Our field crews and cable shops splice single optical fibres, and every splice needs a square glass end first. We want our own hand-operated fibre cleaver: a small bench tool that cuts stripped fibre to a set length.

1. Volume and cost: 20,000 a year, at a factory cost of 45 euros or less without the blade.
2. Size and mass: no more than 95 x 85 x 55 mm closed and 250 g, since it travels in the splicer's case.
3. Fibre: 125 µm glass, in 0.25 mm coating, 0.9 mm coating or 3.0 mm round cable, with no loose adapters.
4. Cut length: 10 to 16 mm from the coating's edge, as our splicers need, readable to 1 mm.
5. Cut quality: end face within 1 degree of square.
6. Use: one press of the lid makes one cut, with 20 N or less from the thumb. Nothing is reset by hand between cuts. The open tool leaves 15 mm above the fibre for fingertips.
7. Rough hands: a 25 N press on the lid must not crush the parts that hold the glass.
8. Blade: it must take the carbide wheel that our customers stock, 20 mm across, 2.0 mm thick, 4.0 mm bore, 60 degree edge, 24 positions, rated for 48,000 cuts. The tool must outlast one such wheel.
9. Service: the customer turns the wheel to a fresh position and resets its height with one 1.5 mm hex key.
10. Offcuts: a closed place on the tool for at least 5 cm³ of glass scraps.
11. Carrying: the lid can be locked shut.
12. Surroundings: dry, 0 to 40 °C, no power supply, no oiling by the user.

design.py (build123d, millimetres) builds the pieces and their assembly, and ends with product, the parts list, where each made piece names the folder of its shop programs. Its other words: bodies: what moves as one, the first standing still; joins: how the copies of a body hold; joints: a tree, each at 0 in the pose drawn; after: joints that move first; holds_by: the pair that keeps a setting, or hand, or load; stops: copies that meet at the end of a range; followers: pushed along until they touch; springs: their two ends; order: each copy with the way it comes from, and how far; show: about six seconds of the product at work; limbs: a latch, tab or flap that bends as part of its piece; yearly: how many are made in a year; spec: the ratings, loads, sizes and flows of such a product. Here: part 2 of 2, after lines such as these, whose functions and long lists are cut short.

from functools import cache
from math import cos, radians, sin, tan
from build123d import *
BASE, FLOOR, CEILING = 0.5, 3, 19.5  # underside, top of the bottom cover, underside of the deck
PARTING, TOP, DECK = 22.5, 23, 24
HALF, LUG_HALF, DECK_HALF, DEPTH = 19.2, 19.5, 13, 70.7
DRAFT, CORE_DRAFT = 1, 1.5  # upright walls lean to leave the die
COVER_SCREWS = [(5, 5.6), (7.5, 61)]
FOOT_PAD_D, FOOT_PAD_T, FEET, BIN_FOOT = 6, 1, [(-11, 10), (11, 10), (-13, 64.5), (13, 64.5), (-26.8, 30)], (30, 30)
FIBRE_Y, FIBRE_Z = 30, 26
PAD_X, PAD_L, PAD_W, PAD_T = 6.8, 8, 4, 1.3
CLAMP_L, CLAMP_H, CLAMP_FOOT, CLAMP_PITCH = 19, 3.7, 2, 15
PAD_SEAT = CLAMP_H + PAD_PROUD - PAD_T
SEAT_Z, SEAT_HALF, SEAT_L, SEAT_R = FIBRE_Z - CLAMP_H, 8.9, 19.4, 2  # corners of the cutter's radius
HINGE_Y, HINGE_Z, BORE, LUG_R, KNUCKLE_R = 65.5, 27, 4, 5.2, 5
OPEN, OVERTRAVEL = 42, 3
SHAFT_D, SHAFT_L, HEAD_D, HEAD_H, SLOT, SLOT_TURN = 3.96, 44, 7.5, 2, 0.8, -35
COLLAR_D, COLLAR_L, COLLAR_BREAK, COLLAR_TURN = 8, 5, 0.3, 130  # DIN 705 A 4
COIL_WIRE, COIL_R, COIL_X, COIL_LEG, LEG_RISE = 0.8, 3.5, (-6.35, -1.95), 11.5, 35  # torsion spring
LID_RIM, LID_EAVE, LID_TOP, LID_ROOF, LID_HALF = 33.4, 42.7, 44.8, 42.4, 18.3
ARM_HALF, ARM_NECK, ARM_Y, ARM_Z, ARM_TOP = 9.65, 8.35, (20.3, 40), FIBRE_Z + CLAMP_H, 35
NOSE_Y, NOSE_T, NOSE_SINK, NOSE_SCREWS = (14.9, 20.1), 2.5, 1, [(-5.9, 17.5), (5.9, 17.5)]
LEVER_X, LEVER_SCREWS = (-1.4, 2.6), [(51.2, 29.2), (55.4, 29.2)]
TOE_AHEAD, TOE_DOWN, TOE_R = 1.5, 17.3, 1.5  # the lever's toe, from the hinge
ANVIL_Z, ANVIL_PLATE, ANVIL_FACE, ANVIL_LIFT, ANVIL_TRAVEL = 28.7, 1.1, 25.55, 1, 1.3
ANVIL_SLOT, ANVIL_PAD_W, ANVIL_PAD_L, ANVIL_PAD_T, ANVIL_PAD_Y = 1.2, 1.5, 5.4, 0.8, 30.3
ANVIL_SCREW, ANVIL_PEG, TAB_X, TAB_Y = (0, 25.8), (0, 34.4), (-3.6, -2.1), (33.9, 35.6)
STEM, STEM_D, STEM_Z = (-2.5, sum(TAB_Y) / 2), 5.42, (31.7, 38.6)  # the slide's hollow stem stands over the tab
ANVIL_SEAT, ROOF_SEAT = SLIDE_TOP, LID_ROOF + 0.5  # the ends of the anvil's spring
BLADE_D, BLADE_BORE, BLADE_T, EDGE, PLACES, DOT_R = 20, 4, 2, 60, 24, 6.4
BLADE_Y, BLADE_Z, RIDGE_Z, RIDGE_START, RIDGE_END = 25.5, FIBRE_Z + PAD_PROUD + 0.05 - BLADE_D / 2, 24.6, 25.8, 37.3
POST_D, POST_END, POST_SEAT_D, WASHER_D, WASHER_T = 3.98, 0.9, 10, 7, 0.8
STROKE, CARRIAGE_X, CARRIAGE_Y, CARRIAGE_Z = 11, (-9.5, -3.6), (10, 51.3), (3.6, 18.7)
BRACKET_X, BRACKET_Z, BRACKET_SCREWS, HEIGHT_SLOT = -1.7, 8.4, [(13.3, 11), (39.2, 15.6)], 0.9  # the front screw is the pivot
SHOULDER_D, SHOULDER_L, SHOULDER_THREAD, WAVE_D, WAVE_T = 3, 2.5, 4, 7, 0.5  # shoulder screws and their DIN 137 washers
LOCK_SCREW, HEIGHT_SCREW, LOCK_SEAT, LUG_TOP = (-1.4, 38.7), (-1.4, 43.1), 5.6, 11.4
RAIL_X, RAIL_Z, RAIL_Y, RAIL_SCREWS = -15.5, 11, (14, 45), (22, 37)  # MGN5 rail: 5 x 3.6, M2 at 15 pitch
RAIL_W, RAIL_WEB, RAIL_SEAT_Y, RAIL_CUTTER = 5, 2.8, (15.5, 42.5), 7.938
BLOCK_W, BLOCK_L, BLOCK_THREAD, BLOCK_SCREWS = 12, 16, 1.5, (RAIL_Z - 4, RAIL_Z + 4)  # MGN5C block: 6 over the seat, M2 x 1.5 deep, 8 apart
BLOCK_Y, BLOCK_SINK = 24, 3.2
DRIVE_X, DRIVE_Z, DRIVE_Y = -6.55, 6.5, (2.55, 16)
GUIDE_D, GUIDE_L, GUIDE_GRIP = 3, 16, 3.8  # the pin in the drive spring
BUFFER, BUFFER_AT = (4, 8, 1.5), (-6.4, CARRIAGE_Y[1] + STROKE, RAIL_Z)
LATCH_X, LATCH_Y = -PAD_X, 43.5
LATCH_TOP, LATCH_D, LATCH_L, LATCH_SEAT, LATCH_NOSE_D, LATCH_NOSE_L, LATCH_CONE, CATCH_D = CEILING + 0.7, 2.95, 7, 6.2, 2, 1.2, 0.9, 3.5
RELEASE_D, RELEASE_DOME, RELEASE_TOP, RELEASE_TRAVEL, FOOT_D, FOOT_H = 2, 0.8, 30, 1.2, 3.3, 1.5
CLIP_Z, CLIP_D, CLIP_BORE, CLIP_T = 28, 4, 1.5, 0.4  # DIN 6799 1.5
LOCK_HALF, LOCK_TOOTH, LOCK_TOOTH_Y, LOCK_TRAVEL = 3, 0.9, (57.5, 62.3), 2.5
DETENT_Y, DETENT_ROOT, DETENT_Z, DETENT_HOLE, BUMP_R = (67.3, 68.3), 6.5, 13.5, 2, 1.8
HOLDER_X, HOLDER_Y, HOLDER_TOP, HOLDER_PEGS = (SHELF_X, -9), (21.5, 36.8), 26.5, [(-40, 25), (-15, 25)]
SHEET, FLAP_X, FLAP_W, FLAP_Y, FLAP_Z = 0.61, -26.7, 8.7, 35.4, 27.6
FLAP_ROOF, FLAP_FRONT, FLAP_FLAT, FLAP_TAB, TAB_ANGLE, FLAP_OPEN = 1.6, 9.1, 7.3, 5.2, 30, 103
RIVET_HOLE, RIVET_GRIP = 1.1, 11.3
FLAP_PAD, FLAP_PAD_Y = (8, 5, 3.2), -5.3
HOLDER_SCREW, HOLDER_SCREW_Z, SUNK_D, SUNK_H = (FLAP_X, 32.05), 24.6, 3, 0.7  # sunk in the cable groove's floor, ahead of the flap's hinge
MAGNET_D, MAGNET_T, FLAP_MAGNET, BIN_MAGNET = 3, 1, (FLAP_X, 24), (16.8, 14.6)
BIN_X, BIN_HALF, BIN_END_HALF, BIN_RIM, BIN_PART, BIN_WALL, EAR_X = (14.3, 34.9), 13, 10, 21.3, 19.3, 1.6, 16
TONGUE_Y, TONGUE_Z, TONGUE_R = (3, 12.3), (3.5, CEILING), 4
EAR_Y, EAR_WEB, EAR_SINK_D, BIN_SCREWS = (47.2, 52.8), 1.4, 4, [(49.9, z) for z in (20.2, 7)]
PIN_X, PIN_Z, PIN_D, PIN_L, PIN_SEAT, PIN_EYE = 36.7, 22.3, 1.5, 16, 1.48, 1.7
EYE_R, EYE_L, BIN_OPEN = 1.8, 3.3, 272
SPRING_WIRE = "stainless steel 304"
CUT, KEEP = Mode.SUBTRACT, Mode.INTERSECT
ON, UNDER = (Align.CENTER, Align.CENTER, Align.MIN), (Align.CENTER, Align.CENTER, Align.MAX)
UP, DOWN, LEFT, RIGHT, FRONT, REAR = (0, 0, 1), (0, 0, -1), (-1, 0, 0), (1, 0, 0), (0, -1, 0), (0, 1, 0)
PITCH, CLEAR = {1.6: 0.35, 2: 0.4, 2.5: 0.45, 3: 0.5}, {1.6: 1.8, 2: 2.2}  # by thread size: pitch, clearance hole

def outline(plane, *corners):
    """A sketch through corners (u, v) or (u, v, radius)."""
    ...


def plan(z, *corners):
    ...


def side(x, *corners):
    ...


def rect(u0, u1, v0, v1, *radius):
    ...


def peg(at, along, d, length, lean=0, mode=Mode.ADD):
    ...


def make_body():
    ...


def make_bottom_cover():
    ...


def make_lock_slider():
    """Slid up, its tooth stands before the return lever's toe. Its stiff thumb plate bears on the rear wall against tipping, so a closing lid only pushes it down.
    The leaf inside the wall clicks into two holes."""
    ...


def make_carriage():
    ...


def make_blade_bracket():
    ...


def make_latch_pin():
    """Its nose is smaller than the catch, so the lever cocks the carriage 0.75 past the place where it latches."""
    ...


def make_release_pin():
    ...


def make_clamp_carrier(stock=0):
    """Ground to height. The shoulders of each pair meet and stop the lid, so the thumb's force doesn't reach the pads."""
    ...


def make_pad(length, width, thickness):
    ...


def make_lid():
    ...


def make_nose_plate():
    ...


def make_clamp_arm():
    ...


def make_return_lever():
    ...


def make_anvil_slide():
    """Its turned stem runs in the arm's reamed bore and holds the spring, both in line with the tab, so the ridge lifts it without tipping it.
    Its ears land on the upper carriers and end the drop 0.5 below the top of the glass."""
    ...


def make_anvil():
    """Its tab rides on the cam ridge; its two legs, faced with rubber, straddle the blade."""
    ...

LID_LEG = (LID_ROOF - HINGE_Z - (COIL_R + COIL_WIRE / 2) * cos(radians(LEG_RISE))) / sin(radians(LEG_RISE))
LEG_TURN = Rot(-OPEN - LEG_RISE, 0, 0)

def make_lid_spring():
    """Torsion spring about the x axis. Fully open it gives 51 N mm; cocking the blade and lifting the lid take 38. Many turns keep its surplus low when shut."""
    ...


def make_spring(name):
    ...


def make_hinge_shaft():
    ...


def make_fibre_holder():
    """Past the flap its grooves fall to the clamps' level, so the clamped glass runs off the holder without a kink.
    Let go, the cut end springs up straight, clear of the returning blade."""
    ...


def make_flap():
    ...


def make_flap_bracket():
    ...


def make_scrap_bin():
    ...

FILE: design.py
def make_bin_cover():
    x0, x1, face, y0, y1 = BIN_X[0] + 0.3, PIN_X - EYE_R - 0.3, HALF - 0.1, TONGUE_Y[1] + 0.2, EAR_Y[0] - 0.4
    wide, narrow = BIN_HALF + 0.4, BIN_END_HALF + 0.4
    with BuildPart() as cover:
        extrude(plan(BIN_RIM, (x0, y0), (face, y0), (face, FIBRE_Y - wide, 3), (x1, FIBRE_Y - narrow, 2), (x1, FIBRE_Y + narrow, 2), (face, FIBRE_Y + wide, 3), (face, y1), (x0, y1)), TOP - BIN_RIM)
        fillet(cover.faces().sort_by(Axis.Z)[-1].edges(), 0.5)
        with BuildPart() as strip:
            extrude(plan(BIN_RIM, *rect(x0 - 0.05, face + 0.05, y0 - 0.05, y1 + 0.05)), TOP + 0.4 - BIN_RIM)
            chamfer(strip.faces().sort_by(Axis.Z)[-1].edges(), 0.25)
        y, length = FIBRE_Y - PIN_L / 2 + EYE_L + 0.2, PIN_L - 2 * EYE_L - 0.4
        peg((PIN_X, y, PIN_Z), REAR, 2 * EYE_R, length)
        extrude(plan(TOP, *rect(x1, PIN_X, y, y + length)), BIN_RIM + 0.1 - TOP)
        peg((PIN_X, y, PIN_Z), REAR, PIN_EYE, length, mode=CUT)
        peg((*BIN_MAGNET, BIN_RIM), UP, MAGNET_D + 0.1, MAGNET_T + 0.05, mode=CUT)
    return cover.part

# Bought parts. The screws of carriage, lever, anvil and collar take thread locker
def make_screw(size, length, head_d, head_h, drive):
    """The shank points down from the face that bears on the work. A head of no height is a set screw's."""
    with BuildPart() as screw:
        Cylinder(size / 2, length, align=UNDER)
        chamfer(screw.edges().sort_by(Axis.Z)[0], 0.12 * size)
        if head_h > 0:
            Cylinder(head_d / 2, head_h, align=ON)
            fillet(screw.edges().sort_by(Axis.Z)[-1], 0.2 if drive else 0.55 * head_h)
        elif head_h < 0:
            Cone(size / 2, head_d / 2, -head_h, align=UNDER)
        with BuildSketch(Plane.XY.offset(max(head_h, 0))):
            if drive:
                RegularPolygon(drive / 2, 6, major_radius=False)
            else:
                Rectangle(0.55 * head_d, 0.4)
                Rectangle(0.4, 0.55 * head_d)
        extrude(amount=-0.55 * (abs(head_h) or size), mode=CUT)
    return screw.part


def make_cap_screw(length):
    return make_screw(2, length, 3.8, 2, 1.5)


def make_pan_screw(length):
    return make_screw(1.6, length, 3.2, 1.3, 0)


def make_shoulder_screw():
    with BuildPart() as screw:
        add(make_screw(2, SHOULDER_L + SHOULDER_THREAD, 5, 2, 2))
        Cylinder(SHOULDER_D / 2, SHOULDER_L, align=UNDER)
    return screw.part


def make_collar():
    with BuildPart() as collar:
        Cylinder(COLLAR_D / 2, COLLAR_L, align=ON)
        chamfer(collar.edges().filter_by(GeomType.CIRCLE), COLLAR_BREAK)
        Hole(BORE / 2)
        peg((0, 0, COLLAR_L / 2), REAR, 2.5, COLLAR_D, mode=CUT)
    return collar.part


def make_blade():
    """The carbide wheel, sold as a spare. Its screw is eased to turn it on by one dot."""
    bevel = BLADE_D / 2 - BLADE_T / 2 / tan(radians(EDGE / 2))
    with BuildPart() as blade:
        revolve(outline(Plane.XZ, (BLADE_BORE / 2, -BLADE_T / 2), (bevel, -BLADE_T / 2), (BLADE_D / 2, 0), (bevel, BLADE_T / 2), (BLADE_BORE / 2, BLADE_T / 2)))
        with Locations((0, 0, BLADE_T / 2)), PolarLocations(DOT_R, PLACES):
            Cone(0, 0.3, 0.3, align=UNDER, mode=CUT)
    return blade.part


def make_round(d, length, bore=0):
    with BuildPart() as piece:
        Cylinder(d / 2, length, align=ON)
        if bore:
            Hole(bore / 2)
    return piece.part


def make_foot():
    with BuildPart() as foot:
        Cone(FOOT_PAD_D / 2 - 0.5, FOOT_PAD_D / 2, FOOT_PAD_T, align=UNDER)
    return foot.part


def make_clip():
    with BuildPart() as clip:
        add(make_round(CLIP_D, CLIP_T, CLIP_BORE))
        extrude(plan(0, (0, 0), (1.7, -2), (-1.7, -2)), CLIP_T, mode=CUT)
    return clip.part


def make_rivet(grip):
    with BuildPart() as rivet:
        revolve(outline(Plane.XZ, (0, 0.5), (0.9, 0.5, 0.45), (0.9, 0), (0.5, 0), (0.5, -grip), (0.9, -grip), (0.9, -grip - 0.5, 0.45), (0, -grip - 0.5)))
    return rivet.part


def rail_section(y, gap=0):
    x, z = RAIL_X + 3.6 + gap, RAIL_W / 2 + gap
    half = [(RAIL_X, z), (RAIL_X + 1.9, z), (RAIL_X + 2.4, z - 0.4), (RAIL_X + 2.9, z), (x, z)]
    return outline(Plane.XZ.offset(-y), *[(u, RAIL_Z + v) for u, v in half], *[(u, RAIL_Z - v) for u, v in reversed(half)])


def make_guide_rail():
    with BuildPart() as rail:
        extrude(rail_section(RAIL_Y[0]), RAIL_Y[0] - RAIL_Y[1])
        for y in RAIL_SCREWS:
            peg((RAIL_X, y, RAIL_Z), RIGHT, 2.4, 4, mode=CUT)
            peg((RAIL_X + RAIL_WEB, y, RAIL_Z), RIGHT, 3.6, 1, mode=CUT)
    return rail.part


def make_guide_block():
    with BuildPart() as block:
        extrude(side(CARRIAGE_X[0], *rect(BLOCK_Y - BLOCK_L / 2, BLOCK_Y + BLOCK_L / 2, RAIL_Z - BLOCK_W / 2, RAIL_Z + BLOCK_W / 2)), -4.5)
        extrude(rail_section(BLOCK_Y, 0.03), BLOCK_L / 2, both=True, mode=CUT)
        for z in BLOCK_SCREWS:
            peg((CARRIAGE_X[0], BLOCK_Y, z), LEFT, 2, BLOCK_THREAD, mode=CUT)
    return block.part


def at(point, toward=UP):
    """A piece's origin at the point, its z axis toward the direction."""
    return Plane(point, z_dir=toward).location


HINGE = Pos(0, HINGE_Y, HINGE_Z)
SWING = HINGE * Rot(-OPEN, 0, 0) * HINGE.inverse()
LOWER = [Pos(x, FIBRE_Y, SEAT_Z) for x in (-PAD_X, PAD_X)]
UPPER = [SWING * Pos(x, FIBRE_Y, ARM_Z) * Rot(180, 0, 0) for x in (-PAD_X, PAD_X)]
FLAP = Pos(FLAP_X, FLAP_Y, FLAP_Z)
COLLAR = Pos(-LUG_HALF - 0.05, HINGE_Y, HINGE_Z) * Rot(COLLAR_TURN + 90, 0, 0) * Rot(0, -90, 0)

if __name__ == "__main__":
    carrier, pad, pan_4, pan_5 = make_clamp_carrier(), make_pad(PAD_W, PAD_L, PAD_T), make_pan_screw(4), make_pan_screw(5)
    assembly = Compound(children=[
        Location() * make_body(),  # Body-1
        Location() * make_bottom_cover(),  # Bottom cover-1
        *[at((x, y, BASE), DOWN) * make_screw(2, 6, 4.48, -1.24, 1.3) for x, y in COVER_SCREWS],  # Cover screw
        *[Pos(x, y, FOOT_PAD_T) * make_foot() for x, y in [*FEET, BIN_FOOT]],  # Foot
        Location() * make_lock_slider(),  # Lock slider-1
        Location() * make_guide_rail(),  # Guide rail-1
        Location() * make_guide_block(),  # Guide block-1
        *[at((RAIL_X + RAIL_WEB, y, RAIL_Z), RIGHT) * make_screw(2, 6, 3.4, 0.75, 0) for y in RAIL_SCREWS],  # Rail screw
        Location() * make_carriage(),  # Carriage-1
        *[at((CARRIAGE_X[1] - BLOCK_SINK, BLOCK_Y, z), RIGHT) * make_cap_screw(4) for z in BLOCK_SCREWS],  # Carriage screw
        at((*HEIGHT_SCREW, BRACKET_Z - 4), DOWN) * make_screw(3, 4, 0, 0, 1.5),  # Height screw-1
        Location() * make_blade_bracket(),  # Blade bracket-1
        *[at((BRACKET_X, y, z), RIGHT) * make_round(WAVE_D, WAVE_T, SHOULDER_D + 0.2) for y, z in BRACKET_SCREWS],  # Bracket washer
        *[at((CARRIAGE_X[1] + SHOULDER_L, y, z), RIGHT) * make_shoulder_screw() for y, z in BRACKET_SCREWS],  # Bracket screw
        at((*LOCK_SCREW, LOCK_SEAT), DOWN) * make_cap_screw(6),  # Lock screw-1
        at((0, BLADE_Y, BLADE_Z), RIGHT) * make_blade(),  # Blade-1
        at((BLADE_T / 2, BLADE_Y, BLADE_Z), RIGHT) * make_round(WASHER_D, WASHER_T, CLEAR[2]),  # Blade washer-1
        at((BLADE_T / 2 + WASHER_T, BLADE_Y, BLADE_Z), RIGHT) * make_cap_screw(5),  # Blade screw-1
        at((DRIVE_X, DRIVE_Y[0], DRIVE_Z), REAR) * make_spring("drive"),  # Drive spring-1
        at((DRIVE_X, DRIVE_Y[1] + GUIDE_GRIP, DRIVE_Z), FRONT) * make_round(GUIDE_D, GUIDE_L),  # Spring guide-1
        Pos(BUFFER_AT) * Rot(-90 - CORE_DRAFT, 0, 0) * make_pad(*BUFFER),  # Buffer-1

        Pos(LATCH_X, LATCH_Y, LATCH_TOP) * make_latch_pin(),  # Latch pin-1
        Pos(LATCH_X, LATCH_Y, LATCH_SEAT) * make_spring("latch"),  # Latch spring-1
        Pos(LATCH_X, LATCH_Y, LATCH_TOP) * make_release_pin(),  # Release pin-1
        Pos(LATCH_X, LATCH_Y, DECK) * make_spring("release"),  # Release spring-1
        Pos(LATCH_X, LATCH_Y, CLIP_Z) * make_clip(),  # Release clip-1
        *[place * carrier for place in LOWER + UPPER],  # Clamp carrier
        *[place * Pos(0, 0, PAD_SEAT) * pad for place in LOWER + UPPER],  # Clamp pad
        *[place * Pos(0, j * CLAMP_PITCH / 2, CLAMP_FOOT) * pan_5 for place in LOWER + UPPER for j in (-1, 1)],  # Clamp screw
        SWING * make_lid(),  # Lid-1
        SWING * make_nose_plate(),  # Nose plate-1
        *[SWING * at((x, y, LID_RIM + NOSE_SINK), DOWN) * pan_4 for x, y in NOSE_SCREWS],  # Nose screw
        SWING * make_clamp_arm(),  # Clamp arm-1
        *[SWING * Pos(x, FIBRE_Y, ARM_TOP) * make_spring("overtravel") for x in (-PAD_X, PAD_X)],  # Overtravel spring
        SWING * make_return_lever(),  # Return lever-1
        *[SWING * at((LEVER_X[1], y, z), RIGHT) * make_cap_screw(8) for y, z in LEVER_SCREWS],  # Lever screw
        SWING * make_anvil_slide(),  # Anvil slide-1
        SWING * make_anvil(),  # Anvil-1
        *[SWING * Pos(i * (ANVIL_SLOT + ANVIL_PAD_W) / 2, ANVIL_PAD_Y, ANVIL_FACE) * make_pad(ANVIL_PAD_W, ANVIL_PAD_L, ANVIL_PAD_T) for i in (-1, 1)],  # Anvil pad
        SWING * at((*ANVIL_SCREW, ANVIL_Z - ANVIL_PLATE), DOWN) * pan_4,  # Anvil screw-1
        SWING * Pos(*STEM, ANVIL_SEAT) * make_spring("anvil"),  # Anvil spring-1
        HINGE * make_lid_spring(),  # Lid spring-1
        Pos(LUG_HALF, HINGE_Y, HINGE_Z) * Rot(SLOT_TURN, 0, 0) * Rot(0, 90, 0) * make_hinge_shaft(),  # Hinge shaft-1
        COLLAR * make_collar(),  # Collar-1
        COLLAR * at((0, SHAFT_D / 2 + 2, COLLAR_L / 2), REAR) * make_screw(2.5, 2, 0, 0, 1.3),  # Collar screw-1
        Location() * make_fibre_holder(),  # Fibre holder-1
        Pos(*FLAP_MAGNET, HOLDER_TOP - MAGNET_T - 0.05) * make_round(MAGNET_D, MAGNET_T),  # Flap magnet-1
        FLAP * make_flap_bracket(),  # Flap bracket-1
        Pos(*HOLDER_SCREW, HOLDER_SCREW_Z) * make_screw(1.6, 5, SUNK_D, -SUNK_H, 0),  # Holder screw-1
        FLAP * make_flap(),  # Flap-1
        FLAP * Pos(0, FLAP_PAD_Y, FLAP_ROOF - FLAP_PAD[2]) * make_pad(*FLAP_PAD),  # Flap pad-1
        FLAP * at((RIVET_GRIP / 2, 0, 0), RIGHT) * make_rivet(RIVET_GRIP),  # Flap rivet-1
        Location() * make_scrap_bin(),  # Scrap bin-1
        *[at((EAR_X + EAR_WEB, y, z), RIGHT) * make_cap_screw(5) for y, z in BIN_SCREWS],  # Bin screw
        Location() * make_bin_cover(),  # Bin cover-1
        at((PIN_X, FIBRE_Y - PIN_L / 2, PIN_Z), REAR) * make_round(PIN_D, PIN_L),  # Bin pin-1
        *[Pos(*BIN_MAGNET, z) * make_round(MAGNET_D, MAGNET_T) for z in (BIN_RIM - MAGNET_T - 0.05, BIN_RIM + 0.05)],  # Bin magnet
    ])


def made(name, material, finish):
    return {name: {"folder": name.lower().replace(" ", "_"), "material": material, "finish": finish}}


def copies(name, *numbers):
    return [f"{name}-{n}" for n in numbers]


def swung(x, y, z):
    return list((SWING * Pos(x, y, z)).position)


def put(names, way=UP, travel=30, **more):
    return {"put": names if isinstance(names, list) else [names], "from": list(way), "travel": travel, **more}


def clamps(numbers, way):
    """Each pad is bonded in its carrier and finished to height before the carrier is fitted."""
    return [step for n in numbers for step in ({"group": f"clamp {n}", "steps": [put(f"Clamp carrier-{n}"), put(f"Clamp pad-{n}", way)]}, put(f"@clamp {n}", way))]


def cocking(lid):
    """Where the lever's toe has pushed the carriage at this angle of the lid."""
    toe = lambda angle: TOE_DOWN * sin(radians(angle)) + TOE_AHEAD * cos(radians(angle))
    return min(toe(OPEN) - toe(OPEN - lid), STROKE)


LID_UP, LID_DOWN = [0, sin(radians(OPEN)), cos(radians(OPEN))], [0, -sin(radians(OPEN)), -cos(radians(OPEN))]
PAINT, PLASTIC, RUBBER, BRIGHT = "#333335 paint", "#333335 plastic", "black rubber", "stainless steel"
SHUT = OPEN + OVERTRAVEL
leg_tip = (HINGE * LEG_TURN * Pos(COIL_X[0], -LID_LEG, COIL_R)).position

product = {
    "name": "Optical fibre cleaver",
    "yearly": 20000,
    "pieces": {
        **made("Body", "aluminium A380", PAINT), **made("Lid", "aluminium A380", PAINT),
        **made("Clamp arm", "zinc", PAINT), **made("Carriage", "zinc", PAINT), **made("Clamp carrier", "zinc", "chrome"), **made("Anvil slide", "zinc", "chrome"),
        **made("Blade bracket", "case-hardening steel 16MnCr5", "blackened steel"),
        **made("Anvil", "stainless steel 420", BRIGHT), **made("Return lever", "stainless steel 420", BRIGHT),
        **made("Hinge shaft", "stainless steel 304", BRIGHT),
        **made("Release pin", "stainless steel 303", BRIGHT), **made("Latch pin", "stainless steel 304", BRIGHT),
        **made("Flap", "stainless steel 430", "chrome"), **made("Flap bracket", "stainless steel 430", BRIGHT),
        **made("Scrap bin", "ABS", PLASTIC), **made("Bin cover", "ABS", PLASTIC), **made("Bottom cover", "ABS", PLASTIC),
        **made("Fibre holder", "PA6-GF30", PLASTIC), **made("Nose plate", "PA6-GF30", PLASTIC), **made("Lock slider", "acetal (POM)", PLASTIC),
        **made("Clamp pad", "rubber NBR", RUBBER), **made("Anvil pad", "rubber NBR", RUBBER), **made("Buffer", "rubber NBR", RUBBER), **made("Flap pad", "foam", RUBBER),
        **made("Lid spring", "spring steel", "blackened steel"), **made("Drive spring", SPRING_WIRE, BRIGHT), **made("Latch spring", SPRING_WIRE, BRIGHT),
        **made("Anvil spring", SPRING_WIRE, BRIGHT), **made("Overtravel spring", SPRING_WIRE, BRIGHT), **made("Release spring", SPRING_WIRE, BRIGHT),
        "Blade": {"bought": f"tungsten carbide cleaver blade {BLADE_D} x {BLADE_BORE} x {BLADE_T}, {PLACES} positions", "material": "tungsten carbide", "finish": "steel", "grams": 7.3},
        "Guide rail": {"bought": "miniature ball guide MGN5C x 31", "material": "stainless steel 420", "finish": "steel"},
        "Guide block": {"bought": "miniature ball guide MGN5C x 31", "material": "stainless steel 420", "finish": "steel",
                        "threads": [{"male": False, "d": 2, "pitch": 0.4, "from": [CARRIAGE_X[0], BLOCK_Y, z], "to": [CARRIAGE_X[0] - BLOCK_THREAD, BLOCK_Y, z]} for z in BLOCK_SCREWS]},
        "Rail screw": {"bought": "low-head rail screw M2x6, cross recess", "material": "stainless steel 304", "finish": "steel",
                       "threads": [{"male": True, "d": 2, "pitch": 0.4, "from": [0, 0, 0], "to": [0, 0, -6]}]},
        "Blade washer": {"bought": "large washer 2.2 x 7 x 0.8", "material": "stainless steel 304", "finish": BRIGHT},
        "Bracket screw": {"bought": f"socket shoulder screw {SHOULDER_D} x {SHOULDER_L}, M2", "material": "alloy steel 42CrMo4", "finish": "blackened steel",
                          "threads": [{"male": True, "d": 2, "pitch": 0.4, "from": [0, 0, -SHOULDER_L], "to": [0, 0, -SHOULDER_L - SHOULDER_THREAD]}]},
        "Holder screw": {"bought": "countersunk screw ISO 7046 M1.6x5, cross recess", "material": "stainless steel 304", "finish": BRIGHT,
                         "threads": [{"male": True, "d": 1.6, "pitch": 0.35, "from": [0, 0, -SUNK_H], "to": [0, 0, -5]}]},
        "Collar": {"bought": f"shaft collar DIN 705 A {BORE}", "material": "stainless steel 303", "finish": BRIGHT,
                   "threads": [{"male": False, "d": 2.5, "pitch": 0.45, "from": [0, COLLAR_D / 2, COLLAR_L / 2], "to": [0, BORE / 2, COLLAR_L / 2]}]},
        "Bin pin": {"bought": f"knurled hinge pin {PIN_D} x {PIN_L}", "material": "stainless steel 303", "finish": BRIGHT},
        "Lever screw": {"bought": "ISO4762 M2x8", "finish": "blackened steel"},
        "Release clip": {"bought": f"DIN6799 {CLIP_BORE}", "finish": BRIGHT},
        "Bin screw": {"bought": "ISO4762 M2x5", "finish": BRIGHT},
        **{name: {"bought": size} for name, size in {
            "Cover screw": "ISO10642 M2x6", "Carriage screw": "ISO4762 M2x4", "Lock screw": "ISO4762 M2x6", "Bracket washer": "DIN137 M3", "Blade screw": "ISO4762 M2x5",
            "Clamp screw": "ISO7045 M1.6x5", "Nose screw": "ISO7045 M1.6x4", "Anvil screw": "ISO7045 M1.6x4",
            "Spring guide": f"ISO2338 {GUIDE_D}x{GUIDE_L}", "Height screw": "ISO4026 M3x4", "Collar screw": "ISO4026 M2.5x2",
            "Flap rivet": f"RIVET 1x{RIVET_GRIP}", "Flap magnet": f"MAGNET {MAGNET_D}x{MAGNET_T}", "Bin magnet": f"MAGNET {MAGNET_D}x{MAGNET_T}",
            "Foot": f"FOOT {FOOT_PAD_D}x{FOOT_PAD_T}"}.items()}},
    "bodies": {
        "frame": ["Body-1"],
        "lid": ["Lid-1", "Nose plate-1", *copies("Nose screw", 1, 2)],
        "arm": ["Clamp arm-1", "Return lever-1", *copies("Lever screw", 1, 2), *copies("Clamp carrier", 3, 4), *copies("Clamp pad", 3, 4), *copies("Clamp screw", 5, 6, 7, 8),
                *copies("Overtravel spring", 1, 2)],
        "anvil": ["Anvil slide-1", "Anvil-1", *copies("Anvil pad", 1, 2), "Anvil screw-1", "Anvil spring-1"],
        "carriage": ["Carriage-1", "Guide block-1", *copies("Carriage screw", 1, 2), "Height screw-1", "Blade bracket-1", *copies("Bracket screw", 1, 2),
                     *copies("Bracket washer", 1, 2), "Lock screw-1", "Blade-1", "Blade washer-1", "Blade screw-1", "Spring guide-1", "Latch spring-1"],
        "latch": ["Latch pin-1"], "release": ["Release pin-1", "Release clip-1"], "lock": ["Lock slider-1"],
        "flap": ["Flap-1", "Flap pad-1"], "bin cover": ["Bin cover-1", "Bin magnet-2"]},
    "joins": [*[[f"Clamp pad-{n}", f"Clamp carrier-{n}", "glue"] for n in (1, 2, 3, 4)], *[[foot, "Bottom cover-1", "glue"] for foot in copies("Foot", 1, 2, 3, 4, 5)],
              ["Foot-6", "Scrap bin-1", "glue"], ["Flap bracket-1", "Fibre holder-1", "glue"],
              *[[strip, "Anvil-1", "glue"] for strip in copies("Anvil pad", 1, 2)], ["Flap pad-1", "Flap-1", "glue"], ["Buffer-1", "Body-1", "glue"], ["Flap magnet-1", "Fibre holder-1", "glue"],
              ["Bin magnet-1", "Body-1", "glue"], ["Bin magnet-2", "Bin cover-1", "glue"], ["Bin pin-1", "Scrap bin-1", "press"],
              ["Spring guide-1", "Carriage-1", "press"]],
    "joints": [
        {"name": "lid", "type": "hinge", "on": "frame", "moves": "lid", "at": [0, HINGE_Y, HINGE_Z], "axis": RIGHT, "range": [0, SHUT], "holds_by": "hand"},  # springs open unless it is locked
        {"name": "arm", "type": "hinge", "on": "lid", "moves": "arm", "at": [0, HINGE_Y, HINGE_Z], "axis": RIGHT, "range": [-OVERTRAVEL, 0]},
        {"name": "anvil", "type": "slide", "on": "arm", "moves": "anvil", "at": swung(*STEM, ARM_TOP), "axis": LID_UP, "range": [0, ANVIL_TRAVEL]},
        {"name": "release", "type": "slide", "on": "frame", "moves": "release", "at": [LATCH_X, LATCH_Y, DECK], "axis": UP, "range": [-RELEASE_TRAVEL, 0]},
        {"name": "carriage", "type": "slide", "on": "frame", "moves": "carriage", "at": [RAIL_X + 3, BLOCK_Y, RAIL_Z], "axis": REAR, "range": [0, STROKE],
         "after": {"lid": SHUT}, "holds_by": ["Latch pin-1", "Body-1"]},
        {"name": "latch", "type": "slide", "on": "carriage", "moves": "latch", "at": [LATCH_X, LATCH_Y, CARRIAGE_Z[1]], "axis": UP, "range": [-RELEASE_TRAVEL, 0]},
        {"name": "lock", "type": "slide", "on": "frame", "moves": "lock", "at": [0, DEPTH, FLOOR + 1], "axis": UP, "range": [0, LOCK_TRAVEL],
         "after": {"lid": OPEN}, "holds_by": ["Lock slider-1", "Body-1"]},
        {"name": "flap", "type": "hinge", "on": "frame", "moves": "flap", "at": [FLAP_X, FLAP_Y, FLAP_Z], "axis": LEFT, "range": [0, FLAP_OPEN], "holds_by": ["Flap magnet-1", "Flap-1"]},
        {"name": "bin cover", "type": "hinge", "on": "frame", "moves": "bin cover", "at": [PIN_X, FIBRE_Y, PIN_Z], "axis": REAR, "range": [0, BIN_OPEN], "holds_by": ["Bin magnet-1", "Bin magnet-2"]}],
    "limbs": [{"name": "detent", "of": "Lock slider-1", "box": [[-4, DETENT_Y[0] - 1, DETENT_ROOT], [4, DETENT_Y[1] + 1, DETENT_Z + 3]],
               "at": [0, sum(DETENT_Y) / 2, DETENT_ROOT], "axis": RIGHT, "range": [0, 4]}],
    "followers": [{"joint": "arm", "between": ["Clamp carrier-3", "Clamp carrier-1"], "toward": 1},
                  {"joint": "anvil", "between": ["Anvil-1", "Blade bracket-1"], "toward": -1},
                  {"joint": "release", "between": ["Release pin-1", "Lid-1"], "toward": 1},
                  {"joint": "latch", "between": ["Latch pin-1", "Release pin-1", "Body-1"], "toward": 1},
                  {"joint": "detent", "between": ["detent", "Body-1"], "toward": -1}],
    "stops": [{"joint": "lid", "at": 0, "between": ["Lid-1", "Body-1"]}, {"joint": "lid", "at": SHUT, "between": ["Clamp carrier-3", "Clamp carrier-1"]},
              {"joint": "arm", "at": 0, "between": ["Clamp arm-1", "Nose plate-1"]}, {"joint": "arm", "at": -OVERTRAVEL, "between": ["Clamp arm-1", "Lid-1"]},
              {"joint": "anvil", "at": 0, "between": ["Anvil slide-1", "Clamp carrier-3"]}, {"joint": "anvil", "at": ANVIL_TRAVEL, "between": ["Anvil slide-1", "Clamp arm-1"]},
              {"joint": "carriage", "at": 0, "between": ["Carriage-1", "Body-1"]}, {"joint": "carriage", "at": STROKE, "between": ["Carriage-1", "Buffer-1"]},
              {"joint": "lock", "at": 0, "between": ["Lock slider-1", "Bottom cover-1"]}, {"joint": "lock", "at": LOCK_TRAVEL, "between": ["Lock slider-1", "Body-1"]},
              {"joint": "flap", "at": 0, "between": ["Flap-1", "Fibre holder-1"]}, {"joint": "flap", "at": FLAP_OPEN, "between": ["Flap-1", "Flap bracket-1"]},
              {"joint": "bin cover", "at": 0, "between": ["Bin cover-1", "Scrap bin-1"]}, {"joint": "bin cover", "at": BIN_OPEN, "between": ["Bin cover-1", "Scrap bin-1"]}],
    "springs": [
        {"copy": "Lid spring-1", "from": ["frame", [COIL_X[1], HINGE_Y - COIL_LEG, HINGE_Z - COIL_R]], "to": ["lid", list(leg_tip)]},
        {"copy": "Drive spring-1", "from": ["frame", [DRIVE_X, DRIVE_Y[0], DRIVE_Z]], "to": ["carriage", [DRIVE_X, DRIVE_Y[1], DRIVE_Z]]},
        {"copy": "Latch spring-1", "from": ["carriage", [LATCH_X, LATCH_Y, LATCH_SEAT]], "to": ["latch", [LATCH_X, LATCH_Y, LATCH_TOP - LATCH_L]]},
        {"copy": "Release spring-1", "from": ["frame", [LATCH_X, LATCH_Y, DECK]], "to": ["release", [LATCH_X, LATCH_Y, CLIP_Z]]},
        {"copy": "Anvil spring-1", "from": ["anvil", swung(*STEM, ANVIL_SEAT)], "to": ["lid", swung(*STEM, ROOF_SEAT)]},
        *[{"copy": f"Overtravel spring-{n}", "from": ["arm", swung(x, FIBRE_Y, ARM_TOP)], "to": ["lid", swung(x, FIBRE_Y, LID_ROOF)]} for n, x in ((1, -PAD_X), (2, PAD_X))]],
    "order": [
        put("Body-1"), put("Release pin-1", DOWN), put("Release spring-1"), put("Release clip-1", REAR, 6), put("Bin magnet-1"),
        {"put": ["Buffer-1"], "path": [[0, -2, 0], [0, 0, -20]]},
        put(["Guide rail-1", "Guide block-1"], DOWN), put("Rail screw-2", RIGHT, 45), put("Rail screw-1", RIGHT, 45, aside={"Guide block-1": [0, STROKE, 0]}),
        {"group": "carriage", "steps": [put("Carriage-1"), put("Latch spring-1"), put("Latch pin-1"), put("Height screw-1", DOWN), put("Spring guide-1", FRONT), put("Drive spring-1", FRONT)]},
        put("@carriage", DOWN), put(copies("Carriage screw", 1, 2), RIGHT),
        {"put": ["Blade bracket-1"], "path": [[5.5, 0, 0], [0, 0, -30]]}, put(copies("Bracket washer", 1, 2), RIGHT, 35), put(copies("Bracket screw", 1, 2), RIGHT, 35), put("Lock screw-1", DOWN),
        {"put": ["Blade-1"], "path": [[2.5, 0, 0], [0, 0, -30]]}, {"put": ["Blade washer-1"], "path": [[1, 0, 0], [0, 0, -30]]}, put("Blade screw-1", RIGHT),
        *clamps((1, 2), UP), put(copies("Clamp screw", 1, 2, 3, 4)),
        {"group": "lid", "steps": [
            put("Clamp arm-1"), put("Anvil slide-1", LID_DOWN), put("Anvil-1", LID_DOWN), put("Anvil screw-1", LID_DOWN), put(copies("Anvil pad", 1, 2), LID_DOWN),
            *clamps((3, 4), LID_DOWN), put(copies("Clamp screw", 5, 6, 7, 8), LID_DOWN),
            put("Lid spring-1", LID_UP), put("Return lever-1", LID_DOWN), put(copies("Lever screw", 1, 2), RIGHT),
            put(["Anvil spring-1", *copies("Overtravel spring", 1, 2)], LID_UP), put("Lid-1", LID_UP, 40), put("Nose plate-1", LID_DOWN), put(copies("Nose screw", 1, 2), LID_DOWN)]},
        put("@lid", [0, 0.8, 0.6], 40), put("Hinge shaft-1", RIGHT, 50), put("Collar-1", LEFT, 10),
        put("Collar screw-1", [0, -sin(radians(COLLAR_TURN)), cos(radians(COLLAR_TURN))], 4),
        {"group": "holder", "steps": [put("Fibre holder-1"), put("Flap magnet-1"), put("Flap bracket-1", DOWN), put("Holder screw-1"),
                                      {"group": "flap", "steps": [put("Flap-1"), put("Flap pad-1", DOWN)]}, put("@flap"), put("Flap rivet-1", LEFT, 15)]},
        put("@holder"),  # its screw is driven with the flap open
        {"group": "bin", "steps": [put("Bin cover-1"), put("Bin magnet-2", DOWN), put("Scrap bin-1", DOWN), put("Bin pin-1", FRONT, 20)]},
        put("@bin", RIGHT), put(copies("Bin screw", 1, 2), RIGHT),
        put("Lock slider-1", DOWN), put("Bottom cover-1", DOWN), put(copies("Cover screw", 1, 2), DOWN), put(copies("Foot", 1, 2, 3, 4, 5, 6), DOWN)],
    "show": [{"move": {"flap": FLAP_OPEN}, "seconds": 0.6}, {"move": {"flap": 0}, "seconds": 0.6},
             {"move": {"lid": 4, "carriage": (CATCH_D - LATCH_NOSE_D) / 2 - 0.05}, "seconds": 0.15}, {"move": {"lid": OPEN}, "seconds": 1}, {"move": {"lid": SHUT}, "seconds": 0.4}, {"move": {"carriage": STROKE}, "seconds": 0.4},
             {"move": {"lid": OPEN}, "seconds": 0.4},
             *[{"move": {"lid": lid, "carriage": max(cocking(lid) - 0.05, 0)}, "seconds": 0.2, "steady": True} for lid in range(OPEN - 6, -1, -6)],
             {"move": {"bin cover": 150}, "seconds": 0.7}, {"move": {"bin cover": 0}, "seconds": 0.7}],

    "spec": {"grams": 205, "watts": 0, "mates": [["Fibre holder-1", "fibre 0.25 and 0.9, cable 3.0"], ["Blade bracket-1", "blade 20 x 4 x 2"]],
             "size": [85, 75, None],  # shut, when it is 46 high; open it is 78 deep and 77 high
             "work": [{"drive": "lid", "by": "hand", "out": "release", "travel": 1.1}],
             "loads": [{"on": "Lid-1", "newtons": 25, "way": LID_DOWN, "at": swung(0, 20, LID_TOP)}]},
}
